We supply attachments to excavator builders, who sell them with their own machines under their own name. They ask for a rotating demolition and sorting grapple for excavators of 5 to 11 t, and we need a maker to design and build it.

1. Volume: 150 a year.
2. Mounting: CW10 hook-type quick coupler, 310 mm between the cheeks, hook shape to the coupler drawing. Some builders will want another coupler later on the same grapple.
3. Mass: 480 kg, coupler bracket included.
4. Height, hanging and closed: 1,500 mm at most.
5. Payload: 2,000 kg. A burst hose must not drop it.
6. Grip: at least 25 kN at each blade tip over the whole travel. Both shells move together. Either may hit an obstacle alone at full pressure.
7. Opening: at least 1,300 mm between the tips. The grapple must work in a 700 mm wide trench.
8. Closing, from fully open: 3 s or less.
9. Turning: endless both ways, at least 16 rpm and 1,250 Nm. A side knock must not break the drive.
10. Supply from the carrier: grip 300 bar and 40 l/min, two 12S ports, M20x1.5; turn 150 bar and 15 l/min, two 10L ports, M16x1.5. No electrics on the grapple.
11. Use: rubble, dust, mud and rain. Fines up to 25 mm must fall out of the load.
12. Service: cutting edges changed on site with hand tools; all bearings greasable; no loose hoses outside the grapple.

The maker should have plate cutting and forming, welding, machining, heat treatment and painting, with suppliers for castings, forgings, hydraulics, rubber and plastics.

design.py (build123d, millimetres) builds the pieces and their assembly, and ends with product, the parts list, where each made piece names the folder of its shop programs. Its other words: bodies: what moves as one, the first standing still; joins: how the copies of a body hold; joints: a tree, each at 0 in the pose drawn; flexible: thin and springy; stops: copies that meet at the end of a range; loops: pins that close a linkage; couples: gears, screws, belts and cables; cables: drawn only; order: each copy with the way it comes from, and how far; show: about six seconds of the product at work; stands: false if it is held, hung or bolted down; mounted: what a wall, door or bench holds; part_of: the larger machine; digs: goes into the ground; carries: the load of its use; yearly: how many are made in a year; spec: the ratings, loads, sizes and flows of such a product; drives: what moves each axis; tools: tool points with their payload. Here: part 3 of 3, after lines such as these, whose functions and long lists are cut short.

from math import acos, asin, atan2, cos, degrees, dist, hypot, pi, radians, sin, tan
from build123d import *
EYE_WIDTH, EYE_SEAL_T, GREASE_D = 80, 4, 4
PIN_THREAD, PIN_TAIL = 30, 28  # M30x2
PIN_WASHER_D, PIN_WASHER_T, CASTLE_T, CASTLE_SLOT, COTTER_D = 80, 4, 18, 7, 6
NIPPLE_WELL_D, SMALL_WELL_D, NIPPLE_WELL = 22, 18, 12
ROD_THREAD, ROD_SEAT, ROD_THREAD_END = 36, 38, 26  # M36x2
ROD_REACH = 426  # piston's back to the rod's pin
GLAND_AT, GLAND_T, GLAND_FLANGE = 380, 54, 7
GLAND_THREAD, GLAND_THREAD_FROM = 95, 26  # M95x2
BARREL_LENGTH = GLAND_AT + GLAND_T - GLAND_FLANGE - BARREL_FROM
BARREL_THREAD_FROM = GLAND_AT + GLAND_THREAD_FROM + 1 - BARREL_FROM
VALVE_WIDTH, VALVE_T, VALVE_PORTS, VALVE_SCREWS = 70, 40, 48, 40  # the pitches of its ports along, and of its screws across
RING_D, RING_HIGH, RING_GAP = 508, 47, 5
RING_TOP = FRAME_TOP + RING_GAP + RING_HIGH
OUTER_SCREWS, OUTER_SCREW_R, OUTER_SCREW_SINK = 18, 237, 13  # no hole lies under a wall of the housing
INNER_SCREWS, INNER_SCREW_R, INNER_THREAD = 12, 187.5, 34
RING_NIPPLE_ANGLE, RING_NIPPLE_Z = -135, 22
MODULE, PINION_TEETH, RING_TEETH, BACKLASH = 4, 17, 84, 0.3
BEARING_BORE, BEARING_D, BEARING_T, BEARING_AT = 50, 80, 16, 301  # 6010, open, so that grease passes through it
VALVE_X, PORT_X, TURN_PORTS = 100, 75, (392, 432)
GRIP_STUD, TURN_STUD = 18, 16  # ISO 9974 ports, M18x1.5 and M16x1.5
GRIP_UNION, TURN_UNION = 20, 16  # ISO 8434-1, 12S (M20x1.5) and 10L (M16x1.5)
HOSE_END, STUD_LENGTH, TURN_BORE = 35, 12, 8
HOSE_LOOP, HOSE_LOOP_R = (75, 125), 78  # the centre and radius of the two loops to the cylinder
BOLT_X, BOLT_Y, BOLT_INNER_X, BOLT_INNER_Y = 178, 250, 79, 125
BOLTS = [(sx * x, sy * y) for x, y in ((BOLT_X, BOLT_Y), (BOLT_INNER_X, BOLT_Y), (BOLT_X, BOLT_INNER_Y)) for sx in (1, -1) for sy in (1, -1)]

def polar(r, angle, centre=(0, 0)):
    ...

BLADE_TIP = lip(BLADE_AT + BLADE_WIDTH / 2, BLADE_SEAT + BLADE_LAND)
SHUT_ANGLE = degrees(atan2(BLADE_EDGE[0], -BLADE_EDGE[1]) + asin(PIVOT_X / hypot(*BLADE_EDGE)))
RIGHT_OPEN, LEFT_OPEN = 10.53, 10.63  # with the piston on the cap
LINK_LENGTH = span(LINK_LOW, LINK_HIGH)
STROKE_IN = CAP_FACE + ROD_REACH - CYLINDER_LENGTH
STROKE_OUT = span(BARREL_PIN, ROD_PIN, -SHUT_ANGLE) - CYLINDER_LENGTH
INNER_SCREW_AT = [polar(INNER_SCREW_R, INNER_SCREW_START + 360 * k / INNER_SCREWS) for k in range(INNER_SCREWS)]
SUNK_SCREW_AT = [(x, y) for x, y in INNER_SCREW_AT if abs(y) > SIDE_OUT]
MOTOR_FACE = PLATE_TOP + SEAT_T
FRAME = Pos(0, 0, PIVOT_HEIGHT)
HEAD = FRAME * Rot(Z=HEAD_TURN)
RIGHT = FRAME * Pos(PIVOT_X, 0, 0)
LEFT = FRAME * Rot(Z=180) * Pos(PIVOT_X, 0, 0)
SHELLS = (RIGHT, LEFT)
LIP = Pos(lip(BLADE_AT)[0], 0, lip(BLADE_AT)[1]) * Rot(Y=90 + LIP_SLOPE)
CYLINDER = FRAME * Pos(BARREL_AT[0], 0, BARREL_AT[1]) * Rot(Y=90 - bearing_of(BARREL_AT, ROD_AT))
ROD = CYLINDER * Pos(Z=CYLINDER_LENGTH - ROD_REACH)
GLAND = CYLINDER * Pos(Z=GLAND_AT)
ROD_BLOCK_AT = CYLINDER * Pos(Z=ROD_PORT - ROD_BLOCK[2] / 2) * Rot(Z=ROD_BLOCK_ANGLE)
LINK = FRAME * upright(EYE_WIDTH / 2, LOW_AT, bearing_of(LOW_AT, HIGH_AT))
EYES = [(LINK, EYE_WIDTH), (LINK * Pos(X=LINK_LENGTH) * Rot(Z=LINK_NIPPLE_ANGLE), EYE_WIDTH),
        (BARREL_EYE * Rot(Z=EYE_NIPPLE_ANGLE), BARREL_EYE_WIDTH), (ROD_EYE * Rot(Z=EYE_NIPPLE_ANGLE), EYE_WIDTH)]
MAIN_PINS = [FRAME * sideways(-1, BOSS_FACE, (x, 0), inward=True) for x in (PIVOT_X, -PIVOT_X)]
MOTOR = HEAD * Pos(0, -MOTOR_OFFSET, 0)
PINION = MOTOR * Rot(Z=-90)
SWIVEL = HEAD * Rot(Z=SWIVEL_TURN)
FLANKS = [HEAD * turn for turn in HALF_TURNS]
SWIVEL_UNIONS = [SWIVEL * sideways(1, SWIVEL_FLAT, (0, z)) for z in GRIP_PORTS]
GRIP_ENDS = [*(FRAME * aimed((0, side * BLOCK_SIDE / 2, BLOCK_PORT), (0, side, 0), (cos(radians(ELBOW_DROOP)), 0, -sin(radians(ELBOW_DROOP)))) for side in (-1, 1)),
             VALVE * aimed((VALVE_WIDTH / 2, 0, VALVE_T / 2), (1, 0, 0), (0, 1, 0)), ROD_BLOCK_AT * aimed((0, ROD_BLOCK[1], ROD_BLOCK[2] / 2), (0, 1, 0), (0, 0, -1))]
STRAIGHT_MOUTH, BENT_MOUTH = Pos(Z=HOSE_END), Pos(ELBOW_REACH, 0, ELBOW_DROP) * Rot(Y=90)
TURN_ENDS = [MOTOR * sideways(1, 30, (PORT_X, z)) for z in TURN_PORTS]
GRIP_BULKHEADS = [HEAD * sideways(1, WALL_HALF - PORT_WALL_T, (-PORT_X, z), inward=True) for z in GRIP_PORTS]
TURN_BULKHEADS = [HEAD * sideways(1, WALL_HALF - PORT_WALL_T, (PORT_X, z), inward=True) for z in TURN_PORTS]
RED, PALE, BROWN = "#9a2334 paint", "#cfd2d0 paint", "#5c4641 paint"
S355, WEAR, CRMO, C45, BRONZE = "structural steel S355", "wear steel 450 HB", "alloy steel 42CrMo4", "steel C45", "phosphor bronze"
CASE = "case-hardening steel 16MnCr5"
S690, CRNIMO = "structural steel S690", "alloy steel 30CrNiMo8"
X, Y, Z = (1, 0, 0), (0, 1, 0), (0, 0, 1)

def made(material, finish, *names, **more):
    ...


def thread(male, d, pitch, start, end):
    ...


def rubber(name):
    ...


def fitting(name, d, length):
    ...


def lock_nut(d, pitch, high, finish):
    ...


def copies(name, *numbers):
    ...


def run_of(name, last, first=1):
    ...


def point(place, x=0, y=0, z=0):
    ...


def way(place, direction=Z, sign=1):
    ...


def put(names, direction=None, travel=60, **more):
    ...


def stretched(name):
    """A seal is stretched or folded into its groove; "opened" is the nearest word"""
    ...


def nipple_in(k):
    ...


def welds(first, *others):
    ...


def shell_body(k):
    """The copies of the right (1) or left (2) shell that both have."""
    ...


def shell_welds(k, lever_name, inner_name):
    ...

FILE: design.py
def shell_steps(k, lever_name, inner_name):
    shell, lip_out = SHELLS[k - 1], way(SHELLS[k - 1] * LIP)
    both = lambda name, travel, first=2 * k - 1: [put(f"{name}-{first + n}", way(shell, Y, 2 * n - 1), travel) for n in (0, 1)]
    return [put(f"Shell tube-{k}"), put(f"Shell skin-{k}", way(shell, X), 80), put(f"Blade carrier-{k}", lip_out), *both(inner_name, 260, 1), *both("Shell rib", 200),
            *both(lever_name, 230, 1), *both("Hub", 80), put(f"Lever web-{k}", Z, 150), *both("Shell cheek", 40), *both("Main bush", 105), nipple_in(2 * k - 1), nipple_in(2 * k),
            put(f"Blade-{k}", lip_out), put(run_of("Blade screw", 6 * k, 6 * k - 5), lip_out), put(run_of("Blade nut", 6 * k, 6 * k - 5), way(shell * LIP, Z, -1), 30)]


def eye_steps(k, *bushes):
    """The bushes of the k-th eye, and then its two seals."""
    eye = EYES[k - 1][0]
    return [*(put(f"Eye bush-{bush}", way(eye, Z, 2 * n - 1), 80) for n, bush in enumerate(bushes)), *(put(f"Eye seal-{2 * k - 1 + n}", way(eye, Z, 2 * n - 1), 10) for n in (0, 1))]


def line(d, finish, start, end, *between):
    """A hose or tube from one fitting's mouth (body, place) to another's."""
    return {"d": d, "finish": finish, "through": [[start[0], point(start[1]), way(start[1])], *between, [end[0], point(end[1]), way(end[1], Z, -1)]]}


def grip_loop(top, bottom, y):
    """A hose that rolls in a U between barrel and side plate."""
    bends = [[body, point(FRAME, x, y, z), [sin(radians(angle)), 0, -cos(radians(angle))]]
             for body, angle in (("frame", 45), ("frame", -10), ("barrel", -65)) for x, z in [polar(HOSE_LOOP_R, angle, HOSE_LOOP)]]
    return line(17.5, "black rubber", ("frame", top * BENT_MOUTH), ("barrel", bottom * BENT_MOUTH), *bends)


NEAR, FAR, BELOW = (0, -1, 0), Y, (0, 0, -1)
OUT_ROD, IN_ROD = way(CYLINDER), way(CYLINDER, Z, -1)
SLEWING_RING = "four-point ball slewing ring 508x330x52, sealed, internal teeth module 4 x 84"
ORBITAL_MOTOR = "orbital hydraulic motor 160 cm3, 320 Nm at 150 bar, SAE A flange, shaft 32, with cross-port relief valve 170 bar"
FLAG_PIN = ("Lever pin", "Locking plate", "Lock washer", "Locking screw")
PINION_BEARING = "ball bearing 6010 50x80x16"

product = {
    "name": "Rotating demolition and sorting grapple, 480 kg",
    "yearly": 150,
    "pieces": {
        **made(S355, RED, "Bracket base", "Cross rib", "Front loop", "Rear loop", "Cover"),
        **made(WEAR, RED, "Bracket cheek"),
        **made(S690, PALE, "Side plate"),
        **made(S355, PALE, "Housing flange", "Housing plate", "Side wall", "Front wall", "Port wall", "Gusset", "Gusset cover", "Top plate", "Gear floor", "Frame rib",
               "Edge strip", "Lever web", "Locking plate"),
        **made(WEAR, PALE, "Right lever", "Left lever", "Inner lever", "Guard plate", "Foot strip"),
        **made(WEAR, PALE, "Hub"), **made(WEAR, BROWN, "Head boss", "Nut boss"),
        **made(S355, BROWN, "Link locking plate"),
        **made(WEAR, BROWN, "Shell tube", "Shell cheek", "Shell skin", "Shell rib", "Blade carrier", "Blade", "Link lug", "Link bar"),
        **made(S355, "dark grey paint", "Barrel", threads=[thread(False, GLAND_THREAD, 2, (0, 0, BARREL_THREAD_FROM), (0, 0, BARREL_LENGTH))]),
        **made(S355, "dark grey paint", "Barrel cap", "Cylinder eye", "Rod eye", "Port block", "Feed pipe", "Valve pad", "Rod port block"),
        **made(S355, "zinc steel", "Connection block"),
        **made(CRMO, "blackened steel", "Main pin"),
        **made(CRNIMO, "blackened steel", "Lever pin", "Link pin"),
        **made(CRMO, "chrome", "Piston rod", threads=[thread(True, ROD_THREAD, 2, (0, 0, 1), (0, 0, ROD_THREAD_END - 2))]),
        **made(CRMO, "chrome", "Swivel spindle"),
        **made(C45, "blackened steel", "Piston", threads=[thread(False, ROD_THREAD, 2, (0, 0, 0), (0, 0, ROD_THREAD_END))]),
        **made(C45, "blackened steel", "Gland", threads=[thread(True, GLAND_THREAD, 2, (0, 0, GLAND_THREAD_FROM), (0, 0, GLAND_T - GLAND_FLANGE - 4))]),
        **made(C45, "blackened steel", "Bearing cover", "Motor seat"),
        **made("ductile iron", "blackened steel", "Swivel body"),
        **made(CASE, "blackened steel", "Pinion", "Eye bush", "Main bush"),
        **made(BRONZE, "bronze", "Guide bush", "Swivel cap"),
        "Slewing ring outer": {"bought": SLEWING_RING, "material": "steel", "finish": "#6b4c44 paint", "grams": 21800,
                               "threads": [thread(False, 10, 1, *((*polar(RING_D / 2 - NIPPLE_WELL - deep, RING_NIPPLE_ANGLE), RING_NIPPLE_Z) for deep in (0, 10)))]},
        "Slewing ring inner": {"bought": SLEWING_RING, "material": "steel", "finish": "blackened steel", "grams": 17500,
                               "threads": [thread(False, 12, 1.75, (*at, 0), (*at, INNER_THREAD)) for at in INNER_SCREW_AT]},
        "Motor": {"bought": ORBITAL_MOTOR, "material": "cast iron", "finish": "black paint", "grams": 7000,
                  "threads": [thread(False, TURN_STUD, 1.5, (PORT_X, 30, z - MOTOR_FACE), (PORT_X, 14, z - MOTOR_FACE)) for z in TURN_PORTS]},
        "Motor shaft": {"bought": ORBITAL_MOTOR, "material": "steel", "finish": "steel", "grams": 1100},
        "Holding valve": {"bought": "flange-mounted overcentre load-holding valve, 60 l/min, pilot ratio 4, with relief of both sides at 350 bar", "material": "steel", "finish": "zinc steel", "grams": 1600,
                          "threads": [thread(False, GRIP_STUD, 1.5, *((VALVE_WIDTH / 2 - deep, 0, VALVE_T / 2) for deep in (0, 16)))]},
        "Pinion bearing outer": {"bought": PINION_BEARING, "material": "steel", "finish": "steel", "grams": 150},
        "Pinion bearing inner": {"bought": PINION_BEARING, "material": "steel", "finish": "steel", "grams": 110},
        "Circlip": {"bought": "circlip DIN 471 50x2", "material": "spring steel", "finish": "blackened steel", "flexible": True},
        "Key": {"bought": "parallel key DIN 6885 A 10x8x45", "material": "steel", "finish": "steel"},
        "Ring seal": rubber(SLEWING_RING),
        "Swivel seal": rubber("rotary seal 50x58 NBR, 400 bar"),
        "Floor seal": rubber("V-ring 65 NBR"),
        "Eye seal": rubber("press-in pin dirt seal 50x58x4 NBR"),
        "Rod seal": rubber("rod seal 50x60 NBR with back-up ring, 400 bar"),
        "Wiper": rubber("rod wiper 50x58 NBR"),
        "Piston seal": rubber("double-acting piston seal 90x74.5 NBR, 400 bar"),
        "Guide ring": {"bought": "split piston guide ring 9.5x1.5, fabric and resin", "material": "phenolic laminate", "finish": "brown plastic", "flexible": True},
        "Block O ring": {"bought": "ORING 15x2.5"},
        "Valve O ring": {"bought": "ORING 15x2.5"},
        "Gland O ring": {"bought": "ORING 85x3"},
        "Piston O ring": {"bought": "ORING 34x2.5"},
        "Gland backup ring": {"bought": "split PTFE back-up ring 85.2x90x1.4", "material": "PTFE", "finish": "white plastic", "flexible": True},
        "Piston backup ring": {"bought": "split PTFE back-up ring 34x38x1.4", "material": "PTFE", "finish": "white plastic", "flexible": True},
        "Grip hose end": fitting("90 degree hose end DN10 on a sealed stud adapter M18x1.5, 350 bar", GRIP_STUD, STUD_LENGTH),
        "Grip tube union": fitting("sealed stud union 12S M18x1.5 for steel tube, 630 bar", GRIP_STUD, STUD_LENGTH),
        "Turn hose end": fitting("hose end DN8 on a sealed stud adapter M16x1.5, 250 bar", TURN_STUD, STUD_LENGTH),
        "Grip port": fitting("bulkhead union 12S M20x1.5 for steel tube, 630 bar", GRIP_UNION, 36),
        "Turn port": fitting("hose end DN8 on a bulkhead union 10L M16x1.5, 250 bar", TURN_UNION, 34),
        "Grip port nut": {"bought": "ISO4035 M20x1.5"},
        "Turn port nut": {"bought": "ISO4035 M16x1.5"},
        "Grease nipple": {"bought": "grease nipple DIN 71412 A M10x1", "material": "steel", "finish": "zinc steel", "threads": [thread(True, 10, 1, (0, 0, 0), (0, 0, -5.5))]},
        # Cap screws are class 12.9 and hexagon bolts 10.9; the flange's faces are bare, and its bolts are tightened to 550 Nm.
        # Every screw without a lock nut or lock washer goes in with threadlocker.
        "Flange bolt": {"bought": "ISO4017 M20x60", "finish": "blackened steel"},
        "Flange nut": lock_nut(20, 2.5, 17, "zinc steel"),
        "Outer ring screw": {"bought": "ISO4762 M12x50"},
        "Inner ring screw": {"bought": "ISO4762 M12x40"},
        "Motor screw": {"bought": "ISO4762 M12x35"},
        "Swivel screw": {"bought": "ISO4762 M8x30"},
        "Swivel cap screw": {"bought": "ISO4762 M8x20"},
        "Block screw": {"bought": "ISO4762 M10x40"},
        "Seat screw": {"bought": "ISO4762 M8x30"},
        "Valve screw": {"bought": "ISO4762 M8x55"},
        "Cover screw": {"bought": "ISO4762 M10x20", "finish": "zinc steel"},
        "Cover washer": {"bought": "ISO7089 M10"},
        "Guard screw": {"bought": "ISO7380 M10x20"},
        "Locking screw": {"bought": "ISO4017 M12x30"},
        "Lock washer": {"bought": "wedge-lock washer pair M12, 13x19.5x2", "material": "steel", "finish": "zinc steel"},
        "Gland set screw": {"bought": "ISO4026 M6x8"},
        "Piston set screw": {"bought": "ISO4026 M8x20"},
        "Blade screw": {"bought": "countersunk socket screw M16x60, class 10.9", "material": "steel", "finish": BROWN, "threads": [thread(True, 16, 2, (0, 0, -9), (0, 0, -60))]},
        "Blade nut": lock_nut(16, 2, 14, "blackened steel"),
        "Pin washer": {"bought": "disc spring DIN 2093 80x31x4", "material": "spring steel", "finish": "blackened steel"},
        "Castle nut": {"bought": "low castle nut DIN 937 M30x2", "material": "steel", "finish": "zinc steel", "threads": [thread(False, PIN_THREAD, 2, (0, 0, 0), (0, 0, CASTLE_T))]},
        "Spring pin": {"bought": "spring pin ISO 8752 6x50", "material": "spring steel", "finish": "blackened steel"},
    },
    "bodies": {
        "head": ["Bracket base-1"],
        "pinion": ["Pinion-1", "Motor shaft-1", "Key-1", "Pinion bearing inner-1", "Circlip-1"],
        "frame": ["Top plate-1", "Gear floor-1", "Floor seal-1", "Slewing ring inner-1", "Ring seal-1", "Swivel spindle-1", "Swivel cap-1", "Connection block-1", "Guard plate-1",
                  *(name for kind in ("Side plate", "Foot strip", "Head boss", "Nut boss", "Cover", "Main pin", "Pin washer", "Castle nut", "Spring pin", "Block O ring", "Block screw", "Swivel cap screw") for name in run_of(kind, 2)),
                  *run_of("Frame rib", 4), *run_of("Edge strip", 4), *run_of("Guard screw", 4), *run_of("Cover washer", 8), *run_of("Cover screw", 8),
                  *run_of("Inner ring screw", INNER_SCREWS), *run_of("Grip hose end", 2), *copies("Grease nipple", 9, 10)],
        "right shell": [*shell_body(1), *run_of("Right lever", 2), *run_of("Link lug", 2), *(f"{name}-1" for name in FLAG_PIN),
                        "Link pin-1", "Link locking plate-1", "Lock washer-4", "Locking screw-4", "Grease nipple-6"],
        "left shell": [*shell_body(2), *run_of("Left lever", 2), *run_of("Inner lever", 2), *(f"{name}-{k}" for name in FLAG_PIN for k in (2, 3))],
        "link": ["Link bar-1", *run_of("Eye bush", 2), *run_of("Eye seal", 4), "Grease nipple-5"],
        "barrel": ["Barrel-1", "Barrel cap-1", "Cylinder eye-1", "Port block-1", "Feed pipe-1", "Valve pad-1", "Rod port block-1", "Holding valve-1", *run_of("Valve O ring", 2), *run_of("Valve screw", 4),
                   "Gland-1", "Guide bush-1", "Gland O ring-1", "Gland backup ring-1", "Rod seal-1", "Wiper-1", "Gland set screw-1",
                   *copies("Eye bush", 3, 4), *copies("Eye seal", 5, 6), "Grease nipple-7", *copies("Grip hose end", 3, 4)],
        "rod": ["Piston rod-1", "Piston-1", "Rod eye-1", "Guide ring-1", "Piston seal-1", "Piston O ring-1", *run_of("Piston backup ring", 2), "Piston set screw-1",
                "Eye bush-5", *copies("Eye seal", 7, 8), "Grease nipple-8"],
    },
    # The rod's eye is friction-welded; all other welds are MAG fillet or bevel welds. The wear steel and the alloy steel are preheated. The beads aren't drawn
    "joins": [
        *welds("Bracket base-1", "Bracket cheek-1", "Bracket cheek-2", "Cross rib-1"),
        *(join for k in (1, 2) for join in welds(f"Bracket cheek-{k}", "Cross rib-1", f"Front loop-{k}", f"Rear loop-{k}")),
        *welds("Housing plate-1", "Front wall-1", "Port wall-1", *run_of("Side wall", 2), *run_of("Gusset", 4)),
        *welds("Housing flange-1", "Front wall-1", "Port wall-1", *run_of("Side wall", 2), *run_of("Gusset", 4)),
        *(join for k in (1, 2) for join in welds(f"Side wall-{k}", "Front wall-1", "Port wall-1", *copies("Gusset", 2 * k - 1, 2 * k)) + welds(f"Gusset cover-{k}", *copies("Gusset", 2 * k - 1, 2 * k))),
        *welds("Top plate-1", "Gear floor-1", *run_of("Side plate", 2), *run_of("Frame rib", 4)),
        *welds("Side plate-1", "Foot strip-1", *copies("Frame rib", 1, 2), *copies("Edge strip", 1, 2), *run_of("Head boss", 2)),
        *welds("Side plate-2", "Foot strip-2", *copies("Frame rib", 3, 4), *copies("Edge strip", 3, 4), *run_of("Nut boss", 2)),
        *shell_welds(1, "Right lever", "Link lug"), *shell_welds(2, "Left lever", "Inner lever"),
        *welds("Lever web-2", *run_of("Inner lever", 2)), *welds("Link pin-1", "Link locking plate-1"),
        *(join for k in (1, 2, 3) for join in welds(f"Lever pin-{k}", f"Locking plate-{k}")),
        *welds("Barrel-1", "Barrel cap-1", "Port block-1", "Valve pad-1", "Rod port block-1"), *welds("Feed pipe-1", "Port block-1", "Valve pad-1"),
        *welds("Barrel cap-1", "Cylinder eye-1"), *welds("Piston rod-1", "Rod eye-1"),
        *([f"Eye bush-{k + 1}", eye, "press"] for k, eye in enumerate([*copies("Link bar", 1, 1), *copies("Cylinder eye", 1, 1), "Rod eye-1"])),
        *([f"Eye seal-{k + 1}", eye, "press"] for k, eye in enumerate([*copies("Link bar", 1, 1, 1, 1), *copies("Cylinder eye", 1, 1), *copies("Rod eye", 1, 1)])),
        ["Floor seal-1", "Swivel spindle-1", "press"],  # it is stretched over the spindle's foot
        ["Guide bush-1", "Gland-1", "press"], ["Pinion bearing inner-1", "Pinion-1", "press"], ["Key-1", "Motor shaft-1", "press"],
        *([f"Spring pin-{k}", f"Main pin-{k}", "press"] for k in (1, 2)),  # they grip by their own spring, and are drawn as fitted
    ],
    "joints": [
        {"name": "rotate", "type": "hinge", "on": "head", "moves": "frame", "at": point(FRAME, z=RING_TOP - RING_HIGH / 2), "axis": Z},
        {"name": "pinion", "type": "hinge", "on": "head", "moves": "pinion", "at": point(MOTOR, z=BEARING_AT), "axis": Z},
        {"name": "right shell", "type": "hinge", "on": "frame", "moves": "right shell", "at": point(RIGHT), "axis": FAR, "range": [-RIGHT_OPEN, SHUT_ANGLE + 0.1]},
        {"name": "left shell", "type": "hinge", "on": "frame", "moves": "left shell", "at": point(LEFT), "axis": NEAR, "range": [-LEFT_OPEN, SHUT_ANGLE + 0.1]},
        {"name": "link", "type": "hinge", "on": "right shell", "moves": "link", "at": point(LINK, z=EYE_WIDTH / 2), "axis": Y},
        {"name": "barrel", "type": "hinge", "on": "right shell", "moves": "barrel", "at": point(CYLINDER), "axis": Y},
        {"name": "grip", "type": "slide", "on": "barrel", "moves": "rod", "at": point(GLAND), "axis": OUT_ROD, "range": [STROKE_IN, STROKE_OUT]},
    ],
    "loops": [
        {"between": ["link", "left shell"], "at": point(LINK, LINK_LENGTH, 0, EYE_WIDTH / 2), "axis": Y},
        {"between": ["rod", "left shell"], "at": point(ROD, z=ROD_REACH), "axis": Y},
    ],
    "stops": [{"joint": "grip", "at": STROKE_IN, "between": ["Piston-1", "Barrel cap-1"]}, {"joint": "grip", "at": STROKE_OUT, "between": ["Blade-1", "Blade-2"]}],
    "couples": [{"follows": "pinion", "drive": "rotate", "ratio": RING_TEETH / PINION_TEETH, "between": ["Pinion-1", "Slewing ring inner-1"]}],
    # Turning: 160 cm3 give 300 Nm at 140 bar and 320 at 150, and 90 rpm at 15 l/min; the ring multiplies by 4.94, less 5%.
    # The holding valve on the barrel locks the oil behind the piston until the opening line has pressure: a burst hose drops nothing.
    # The motor has no brake: its relief valve lets an outside force turn the grapple.
    "drives": [
        {"joint": "rotate", "by": ["Motor-1", "Motor shaft-1"], "rated": 1400, "peak": 1500, "speed": 110},
        {"joint": "grip", "by": ["Barrel-1", "Piston-1"], "rated": 190000, "peak": 203000, "speed": 105},
    ],
    "tools": [{"on": "Blade-1", "at": point(RIGHT, BLADE_TIP[0], 0, BLADE_TIP[1]), "payload_kg": 2000}],
    # There are no electrics; the carrier's valves and pilot lock are the stop circuit.
    # Grip supply, 300 bar and 40 l/min: grip ports, two steel tubes 12x1.5, swivel, connection block, two hoses;
    # the near one closes, through holding valve and feed pipe, and the far one opens.
    # Turn supply, 150 bar and 15 l/min: turn ports, two hoses, the motor's relief valve block.
    "cables": [
        *(line(12, "zinc steel", ("head", port * STRAIGHT_MOUTH), ("head", end * STRAIGHT_MOUTH)) for port, end in zip(GRIP_BULKHEADS, SWIVEL_UNIONS)),
        *(line(14, "black rubber", ("head", port * STRAIGHT_MOUTH), ("head", end * STRAIGHT_MOUTH), ["head", point(HEAD, PORT_X + 22, 40, z), way(HEAD, Y, -1)])
          for port, end, z in zip(TURN_BULKHEADS, TURN_ENDS, TURN_PORTS)),
        # Compact hose DN10 for 350 bar, which may bend to a radius of 65. Free lengths 360 and 385: they bend no tighter than 70 over the whole stroke.
        grip_loop(GRIP_ENDS[0], GRIP_ENDS[2], -95), grip_loop(GRIP_ENDS[1], GRIP_ENDS[3], 94),
    ],
    # Each weldment is reamed, bored, honed, faced and painted after its last weld, before anything is fitted to it.
    "order": [
        {"group": "right shell", "steps": shell_steps(1, "Right lever", "Link lug")},
        {"group": "left shell", "steps": shell_steps(2, "Left lever", "Inner lever")},
        {"group": "link", "steps": [put("Link bar-1"), *eye_steps(1, 1), *eye_steps(2, 2), nipple_in(5)]},
        {"group": "link pin", "steps": [put("Link pin-1"), put("Link locking plate-1", NEAR, 20), nipple_in(6)]},
        *({"group": f"lever pin {k}", "steps": [put(f"Lever pin-{k}"), put(f"Locking plate-{k}", NEAR, 20)]} for k in (1, 2, 3)),
        {"group": "gland", "steps": [put("Gland-1"), put("Guide bush-1", IN_ROD, 30), *map(stretched, ("Rod seal-1", "Wiper-1", "Gland backup ring-1", "Gland O ring-1"))]},
        {"group": "rod", "steps": [put("Piston rod-1"), put("Rod eye-1", OUT_ROD), *eye_steps(4, 5), nipple_in(8), put("@gland", IN_ROD, 350),
                                   *map(stretched, (*run_of("Piston backup ring", 2), "Piston O ring-1")), put("Piston-1", IN_ROD, 50), put("Piston set screw-1", way(ROD, X), 30),
                                   stretched("Piston seal-1"), stretched("Guide ring-1")]},
        {"group": "feed", "steps": [put("Feed pipe-1"), put("Port block-1", IN_ROD, 20), put("Valve pad-1", OUT_ROD, 20)]},
        {"group": "valve", "steps": [put("Holding valve-1"), put(run_of("Valve O ring", 2), FAR, 10), put("Grip hose end-3", way(GRIP_ENDS[2]), 15)]},
        {"group": "cylinder", "steps": [put("Barrel-1"), put("Barrel cap-1", IN_ROD, 20), put("Cylinder eye-1", IN_ROD), put("@feed", NEAR, 30), put("Rod port block-1", way(ROD_BLOCK_AT, Y), 20),
                                        *eye_steps(3, 3, 4), nipple_in(7), put("@rod", OUT_ROD, 340), put("Gland set screw-1", way(CYLINDER, X, -1), 15),
                                        put("@valve", NEAR, 20), put(run_of("Valve screw", 4), NEAR), put("Grip hose end-4", way(GRIP_ENDS[3]), 15)]},
        {"group": "swivel", "steps": [put("Swivel body-1"), *map(stretched, run_of("Swivel seal", 3))]},
        {"group": "block", "steps": [put("Connection block-1"), put(run_of("Block O ring", 2), Z, 10), put("Grip hose end-1", NEAR, 15), put("Grip hose end-2", FAR, 15)]},
        {"group": "pinion", "steps": [put("Pinion-1"), put(["Pinion bearing outer-1", "Pinion bearing inner-1"], Z, 40), put("Circlip-1", Z, 20)]},
        {"group": "motor", "steps": [put(["Motor-1", "Motor shaft-1"]), put("Key-1", way(PINION, X), 15), put(run_of("Turn hose end", 2), way(HEAD, Y), 15)]},
        {"group": "frame", "steps": [put("Top plate-1"), put("Gear floor-1", BELOW), put(run_of("Side plate", 2), BELOW), put(run_of("Foot strip", 2), BELOW),
                                     put(copies("Frame rib", 1, 2), NEAR), put(copies("Frame rib", 3, 4), FAR), put(copies("Edge strip", 1, 2), NEAR), put(copies("Edge strip", 3, 4), FAR),
                                     put(run_of("Head boss", 2), NEAR), put(run_of("Nut boss", 2), FAR)]},
        {"group": "bracket", "steps": [put("Bracket base-1"), put("Cross rib-1", Z), put(run_of("Bracket cheek", 2), Z, 100),
                                       *(put([f"Front loop-{k}", f"Rear loop-{k}"], way(FLANKS[k - 1], X)) for k in (1, 2))]},
        {"group": "rotator", "steps": [
            put("Housing plate-1"), put(run_of("Side wall", 2), Z), put(["Front wall-1", "Port wall-1"], Z, 160), put(run_of("Gusset", 4), Z, 160),
            *(put(f"Gusset cover-{k}", way(FLANKS[k - 1], X)) for k in (1, 2)), put("Housing flange-1", Z),
            put("Motor seat-1", Z, 200), put(run_of("Seat screw", 4), Z, 200), put("@pinion", Z, 240), put("Bearing cover-1", Z, 200),
            put("@swivel", Z, 200), put(run_of("Swivel screw", 4), Z, 200), put("Swivel spindle-1", BELOW, 170), put("Swivel cap-1", Z, 80), put(run_of("Swivel cap screw", 2), Z, 80),
            put("@motor", Z, 220), put(copies("Lock washer", 5, 6), Z, 200), put(run_of("Motor screw", 2), Z, 200), put(run_of("Grip tube union", 2), way(SWIVEL, Y), 15),
            put(run_of("Grip port", 2) + run_of("Turn port", 2), path=[way(HEAD, Y, -65), [0, 0, 160]]), put(run_of("Grip port nut", 2) + run_of("Turn port nut", 2), way(HEAD, Y), 30),
            put(["Slewing ring outer-1", "Slewing ring inner-1", "Ring seal-1"], BELOW, 70), put(run_of("Outer ring screw", OUTER_SCREWS), BELOW, 70), nipple_in(11), nipple_in(12), nipple_in(13),
            put("Floor seal-1", BELOW, 20), put("@frame", BELOW, 80),
            *(put(f"Inner ring screw-{k + 1}", path=[[0, 0, -70], [0, y / 3, 0]]) if (x, y) in SUNK_SCREW_AT else put(f"Inner ring screw-{k + 1}", BELOW, 370) for k, (x, y) in enumerate(INNER_SCREW_AT)),
            put("@block", BELOW, 340), put(run_of("Block screw", 2), BELOW, 80)]},
        put("@right shell"), put("@link", way(LINK, X), 100), put("@link pin", NEAR, 260),
        put("@left shell", (-1, 0, 0), 200), put("@lever pin 3", NEAR, 250), put("@cylinder", Z, 200), put("@lever pin 1", NEAR, 250), put("@lever pin 2", NEAR, 250),
        put(run_of("Lock washer", 4), NEAR, 20), put(run_of("Locking screw", 4), NEAR, 32), put("@rotator", Z, 340), put(run_of("Main pin", 2), NEAR, 440), put(run_of("Pin washer", 2), FAR, 40), put(run_of("Castle nut", 2), FAR, 40),
        *(put(f"Spring pin-{k}", way(MAIN_PINS[k - 1], X, 2 * k - 3), 50) for k in (1, 2)), nipple_in(9), nipple_in(10),
        put("Guard plate-1", BELOW), put(run_of("Guard screw", 4), BELOW, 30),
        *(step for k, side in ((1, NEAR), (2, FAR)) for step in (put(f"Cover-{k}", side), put(run_of("Cover washer", 4 * k, 4 * k - 3), side), put(run_of("Cover screw", 4 * k, 4 * k - 3), side))),
        put("@bracket", Z), *(put(f"Flange nut-{k + 1}", way(HEAD, X, 1 if x > 0 else -1) if abs(x) == BOLT_X else Z, 45) for k, (x, y) in enumerate(BOLTS)),
        *(put(f"Flange bolt-{k + 1}", path=[[0, 0, -70], way(HEAD, (x, 0, 0) if abs(y) == BOLT_INNER_Y else (0, y, 0), 0.6)]) for k, (x, y) in enumerate(BOLTS)),
    ],
    "show": [
        {"move": {"grip": STROKE_IN}, "seconds": 0.8},
        {"move": {"grip": STROKE_OUT}, "seconds": 2.8},
        {"move": {"rotate": 180}, "seconds": 1.7},
        {"move": {"grip": 0}, "seconds": 2.3},
    ],
    "carries": [{"on": ["Blade carrier-1", "Blade carrier-2"], "newtons": 20000}],
    "stands": False,  # at work it hangs from the coupler; parked, it stands open on its blades
    "mounted": ["Bracket cheek-1", "Bracket cheek-2"],
    "part_of": "excavator",
    "digs": [*run_of("Blade", 2), *run_of("Blade carrier", 2), *run_of("Shell cheek", 4), *run_of("Shell skin", 2), *run_of("Shell rib", 4), *run_of("Blade screw", 12), *run_of("Blade nut", 12)],
    "spec": {
        "grams": 480000,
        "work": [{"drive": "grip", "by": "fluid", "out": "right shell", "travel": 61, "newtons": 25000 * hypot(*BLADE_TIP), "rated": 190000}],
        "loads": [{"in": "Barrel-1", "bar": 300}, {"in": "Swivel body-1", "bar": 300}],
        "flows": [{"of": "hydraulic oil", "bar": 300, "in": point(swivel, z=-2), "out": point(block, z=-2), "bore": 8} for swivel, block in zip(SWIVEL_UNIONS, GRIP_ENDS)],
        "mates": [["Grip port-1", "M20x1.5"], ["Turn port-1", "M16x1.5"]],
    },
}
